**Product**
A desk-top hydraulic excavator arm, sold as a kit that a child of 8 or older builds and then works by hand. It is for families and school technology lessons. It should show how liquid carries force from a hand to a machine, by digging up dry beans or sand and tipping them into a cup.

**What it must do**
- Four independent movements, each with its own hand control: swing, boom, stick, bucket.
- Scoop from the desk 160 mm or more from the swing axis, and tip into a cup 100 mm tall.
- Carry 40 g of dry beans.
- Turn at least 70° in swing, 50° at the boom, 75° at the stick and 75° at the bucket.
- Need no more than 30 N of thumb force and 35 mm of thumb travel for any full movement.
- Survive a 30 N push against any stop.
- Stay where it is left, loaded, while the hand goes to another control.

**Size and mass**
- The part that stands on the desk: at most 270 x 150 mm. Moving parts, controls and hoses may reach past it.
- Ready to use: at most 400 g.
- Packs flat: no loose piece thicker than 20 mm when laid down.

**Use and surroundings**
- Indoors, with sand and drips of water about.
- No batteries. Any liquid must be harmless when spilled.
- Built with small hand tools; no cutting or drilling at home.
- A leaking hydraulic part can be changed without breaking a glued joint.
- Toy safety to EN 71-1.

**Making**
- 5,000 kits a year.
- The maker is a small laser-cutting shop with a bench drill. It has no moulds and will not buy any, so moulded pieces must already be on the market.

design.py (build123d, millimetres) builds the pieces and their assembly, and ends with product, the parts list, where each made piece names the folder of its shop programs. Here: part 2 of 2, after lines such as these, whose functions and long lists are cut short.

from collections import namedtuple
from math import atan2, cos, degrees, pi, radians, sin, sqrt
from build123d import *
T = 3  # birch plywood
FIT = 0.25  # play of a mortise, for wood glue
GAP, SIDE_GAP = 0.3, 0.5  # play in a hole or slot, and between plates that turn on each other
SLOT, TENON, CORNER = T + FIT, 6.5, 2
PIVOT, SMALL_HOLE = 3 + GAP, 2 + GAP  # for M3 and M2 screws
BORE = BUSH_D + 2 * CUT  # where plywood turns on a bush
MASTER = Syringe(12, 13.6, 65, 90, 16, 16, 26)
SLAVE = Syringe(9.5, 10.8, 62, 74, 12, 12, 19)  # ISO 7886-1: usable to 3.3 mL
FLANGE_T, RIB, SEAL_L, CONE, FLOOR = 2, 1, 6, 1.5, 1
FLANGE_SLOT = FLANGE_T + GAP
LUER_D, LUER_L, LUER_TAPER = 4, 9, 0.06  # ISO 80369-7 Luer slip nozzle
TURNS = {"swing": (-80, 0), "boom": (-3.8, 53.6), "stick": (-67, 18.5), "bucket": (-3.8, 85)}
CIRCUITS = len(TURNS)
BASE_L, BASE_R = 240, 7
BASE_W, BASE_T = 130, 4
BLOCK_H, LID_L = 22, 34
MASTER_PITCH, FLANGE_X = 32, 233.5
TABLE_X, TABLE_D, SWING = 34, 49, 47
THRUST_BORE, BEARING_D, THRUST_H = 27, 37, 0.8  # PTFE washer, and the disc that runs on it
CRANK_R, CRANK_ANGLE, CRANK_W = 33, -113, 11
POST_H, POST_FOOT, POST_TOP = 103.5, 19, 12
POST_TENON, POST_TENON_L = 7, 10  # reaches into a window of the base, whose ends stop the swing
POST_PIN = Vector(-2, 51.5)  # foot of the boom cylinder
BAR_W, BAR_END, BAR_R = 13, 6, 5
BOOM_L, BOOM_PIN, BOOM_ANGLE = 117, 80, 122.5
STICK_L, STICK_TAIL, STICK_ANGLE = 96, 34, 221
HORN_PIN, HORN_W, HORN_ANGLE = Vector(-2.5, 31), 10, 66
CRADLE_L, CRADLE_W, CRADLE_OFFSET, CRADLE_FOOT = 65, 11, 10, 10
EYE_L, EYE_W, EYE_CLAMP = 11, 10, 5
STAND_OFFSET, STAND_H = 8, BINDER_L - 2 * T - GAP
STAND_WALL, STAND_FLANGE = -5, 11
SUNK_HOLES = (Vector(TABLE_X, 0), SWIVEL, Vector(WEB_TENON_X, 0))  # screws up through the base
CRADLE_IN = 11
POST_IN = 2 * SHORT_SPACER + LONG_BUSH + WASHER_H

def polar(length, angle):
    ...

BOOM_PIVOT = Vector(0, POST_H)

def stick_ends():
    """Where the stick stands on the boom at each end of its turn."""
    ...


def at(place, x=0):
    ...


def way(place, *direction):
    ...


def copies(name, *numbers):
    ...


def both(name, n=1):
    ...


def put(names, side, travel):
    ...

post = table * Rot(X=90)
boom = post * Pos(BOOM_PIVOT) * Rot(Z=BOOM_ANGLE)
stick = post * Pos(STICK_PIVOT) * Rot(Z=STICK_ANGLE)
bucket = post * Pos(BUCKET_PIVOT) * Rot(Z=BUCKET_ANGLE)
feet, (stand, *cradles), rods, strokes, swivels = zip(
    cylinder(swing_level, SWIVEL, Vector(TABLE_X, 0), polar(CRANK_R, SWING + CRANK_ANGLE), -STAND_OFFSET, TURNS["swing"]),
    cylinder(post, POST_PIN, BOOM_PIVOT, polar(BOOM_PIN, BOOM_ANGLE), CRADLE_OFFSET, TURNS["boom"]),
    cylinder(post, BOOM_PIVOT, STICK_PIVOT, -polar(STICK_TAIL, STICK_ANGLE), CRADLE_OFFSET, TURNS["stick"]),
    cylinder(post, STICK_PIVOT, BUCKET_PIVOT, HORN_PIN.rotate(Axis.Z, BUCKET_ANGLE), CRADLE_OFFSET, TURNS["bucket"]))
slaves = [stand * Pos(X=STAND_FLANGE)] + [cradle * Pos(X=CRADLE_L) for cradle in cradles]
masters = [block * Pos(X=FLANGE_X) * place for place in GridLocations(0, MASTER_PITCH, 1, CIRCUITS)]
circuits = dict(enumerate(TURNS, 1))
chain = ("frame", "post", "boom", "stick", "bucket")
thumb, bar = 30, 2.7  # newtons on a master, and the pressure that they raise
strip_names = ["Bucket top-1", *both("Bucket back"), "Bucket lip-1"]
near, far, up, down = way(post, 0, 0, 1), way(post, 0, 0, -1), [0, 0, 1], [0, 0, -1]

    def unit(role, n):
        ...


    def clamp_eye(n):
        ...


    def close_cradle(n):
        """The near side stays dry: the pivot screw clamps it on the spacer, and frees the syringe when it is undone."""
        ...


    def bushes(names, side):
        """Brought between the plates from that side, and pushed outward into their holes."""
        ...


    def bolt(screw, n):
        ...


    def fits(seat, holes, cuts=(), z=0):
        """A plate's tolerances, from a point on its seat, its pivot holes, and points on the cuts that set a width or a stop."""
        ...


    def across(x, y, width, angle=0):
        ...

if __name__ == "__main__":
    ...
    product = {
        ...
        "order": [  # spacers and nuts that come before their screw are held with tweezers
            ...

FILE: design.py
            {"group": "bucket", "steps": [
                {"put": ["Bucket top-1"]}, put(both("Bucket horn"), way(bucket, 1, 0, 0), 25), put(["Bucket cheek-2"], far, 10),
                *[put([name], near, 50) for name in strip_names[1:]], put(["Bucket cheek-1"], near, 10)]},
            *[{"group": f"{name} cylinder", "steps": clamp_eye(n + 1) + close_cradle(n)} for n, name in enumerate(chain[2:], 1)],
            {"group": "near boom side", "steps": [{"put": ["Boom side-1"]}, put(["Stick stop-1"], far, 10)]},
            *bushes(both("Short bush"), way(post, -1, 0, 0)), *bushes(both("Long bush", 3), up),
            put(["@boom cylinder"], way(post, -1, 0, 0), 40), *bolt("Short pivot screw-1", 5),
            put(["@stick cylinder"], way(post, 1, 0, 0), 30), put(["@near boom side"], near, 10), put(["Far boom side-1"], far, 10),
            *bolt("Long pivot screw-1", 1),
            *[put([name], way(boom, 0, 1, 0), 15) for name in ("Long spacer-1", "Short spacer-3", "Steel washer-2")], *bolt("Long pivot screw-4", 4),
            put(["@stick"], way(boom, 1, 0, 0), 30), *bushes(both("Long bush", 4), way(stick, 0, -1, 0)),
            put(["@bucket cylinder"], way(cradles[2], 0, -1, 0), 30), *bolt("Long pivot screw-2", 2),
            put(both("Short spacer"), up, 15), put(["Steel washer-1"], up, 15), *bolt("Short pivot screw-2", 6),
            put(["@bucket"], way(bucket, -1, 0, 0), 30), *bushes(both("Long bush", 5), way(stick, 0, 1, 0)),
            *[put([name], way(stick, 0, 1, 0), 15) for name in ("Cradle spacer-4", "Short spacer-4")], *bolt("Long pivot screw-3", 3),
            put(["Long spacer-2", "Lock nut-7"], way(bucket, 0, 1, 0), 12), put(["Steel washer-3"], far, 10), put(["Short pivot screw-3"], far, 35),
            put(["Boom spring-1", "Stick spring-1"], far, 15),
            {"group": "swing cylinder", "steps": [
                *clamp_eye(1), put(["Stand wall-1"], way(stand, -1, 0, 0), 70), put(["Stand plate-2"], down, 10), put(["Stand plate-1"], up, 10),
                put(["Binding post-2"], up, 25), put(["Stand screw-1"], down, 12)]},
            put(["@swing cylinder"], up, 30), put(["Binding post-1", "Lock nut-10"], up, 25),
            put(both("Block web"), up, 10), put(["Block back-1"], up, 30),
            {"group": "masters", "steps": [{"put": ["Block wall-1"]}, *[put(unit("Master", n), [1, 0, 0], 60) for n in circuits],
                                           put(copies("Brake ring", 1, 2, 3), [1, 0, 0], 75)]},
            put(["@masters"], up, 30),
            {"group": "lid", "steps": [{"put": ["Block lid-1"]}, put(["Lid web-1"], down, 10), put(["Lid nut-1"], [0, 1, 0], 10)]},
            put(["@lid"], up, 30), put(["Base screw-3"], down, 25),
            {"put": copies("Cable tie", *range(1, 2 * CIRCUITS + 1)), "in_place": "tied"}],  # once the tubes are filled and pushed on
        "show": [
            {"move": {"boom master": -15, "stick master": -19}, "seconds": 1.2},
            {"move": {"boom master": -12.5, "stick master": -11, "bucket master": 16.5}, "seconds": 1.2},  # dig
            {"move": {"boom master": 0, "stick master": 0, "bucket master": 20}, "seconds": 1},
            {"move": {"swing master": 26}, "seconds": 1},
            {"move": {"stick master": -11, "bucket master": 0}, "seconds": 0.9},  # tip
            {"move": {"swing master": 0, "stick master": 0}, "seconds": 1}],
        "tolerances": {
            "Base": fits((TABLE_X, BEARING_D / 2 - 1, BASE_T), [(PIVOT, point) for point in SUNK_HOLES], z=BASE_T - GAP),
            "Bearing disc": fits((BEARING_D / 4, 0, T / 2), [(BORE, (0, 0))], across(0, 0, POST_IN - FIT, 90)),
            "Turntable": fits((TABLE_D / 4, 0, T / 2), [(BORE, (0, 0)), (PIVOT, polar(CRANK_R, CRANK_ANGLE))], across(0, 0, POST_IN - FIT, 90)),
            **dict.fromkeys(("Post side", "Near post side"),
                            fits((1 - POST_FOOT / 2, 0, 0), [(BORE, BOOM_PIVOT), (BORE, POST_PIN)], across(0, -2 * T, POST_TENON))),
            **{name: fits((BOOM_PIN, T, inner), [(BORE, (0, 0)), (BORE, (BOOM_L, 0)), (PIVOT, (BOOM_PIN, 0))])
               for name, inner in (("Boom side", -T / 2), ("Far boom side", T / 2))},
            "Stick stop": fits((BOOM_PIN, T, T / 2), [(PIVOT, (BOOM_PIN, 0))],
                               [at(end * Pos(x, BAR_W / 2)) for end, x in zip(stick_ends(), (-BAR_W, BAR_W / 2))]),
            **{name: fits((STICK_L / 2, 0, inner), [(BORE, (0, 0)), (BORE, (STICK_L, 0)), (PIVOT, (-STICK_TAIL, 0))])
               for name, inner in (("Stick side", -T / 2), ("Far stick side", T / 2))},
            "Stick spacer": fits((0, 0, T / 2), [], [(TENON / 2, 0), *across(BAR_W / 2 - 1, 0, POST_IN, 90)]),
            "Bucket horn": fits((0, T, T / 2), [(BORE, (0, 0)), (PIVOT, HORN_PIN)]),
            "Cradle side": fits((CRADLE_L / 2, 0, T / 2), [(PIVOT, (0, CRADLE_OFFSET))], across(CRADLE_L, 0, FLANGE_SLOT)),
            "Cradle end": fits((-CRADLE_IN / 2, CRADLE_W / 2 - 1, 0), [], [(CRADLE_IN / 2 + 1, TENON / 2), (CRADLE_IN / 2, CRADLE_W / 2 - 1)]),
            "Rod eye": fits((EYE_CLAMP, T, -T / 2), [(BORE, (EYE_L, 0))], across(0, T, FLANGE_SLOT)),
            "Stand plate": fits((T, 0, -T / 2), [(BORE, point) for point in across(0, 0, 2 * STAND_OFFSET, 90)], across(STAND_FLANGE, 0, FLANGE_SLOT)),
            "Block lid": fits((-LID_L / 2, 0, -T / 2), [], [(-LID_L / 2, BASE_W / 2), *across(FLANGE_X - BASE_L, MASTER_PITCH / 2, FLANGE_SLOT)])},
        "carries": [{"on": ["Bucket back-2"], "newtons": 0.5}],
        "spec": {
            "use": "toy", "grams": 300,
            "work": [{"drive": f"{name} master", "by": "finger", "out": name, "travel": turn, "newtons": torque}
                     for name, turn, torque in (("swing", 80, 30), ("boom", 45, 120), ("stick", 60, 70), ("bucket", 60, 30))],
            "flows": [{"of": "water", "bar": bar, "in": at(master * Pos(Z=LUER_D / 2), SEAL_L - MASTER.barrel),
                       "out": at(slave * Pos(Z=LUER_D / 2), FLOOR - SLAVE.barrel), "bore": 1.5} for master, slave in zip(masters, slaves)],
            "loads": [*[{"joint": f"{name} master", "newtons": thumb} for name in TURNS],
                      *[{"in": f"{role} barrel-1", "bar": bar} for role in ("Master", "Slave")]]},
    }
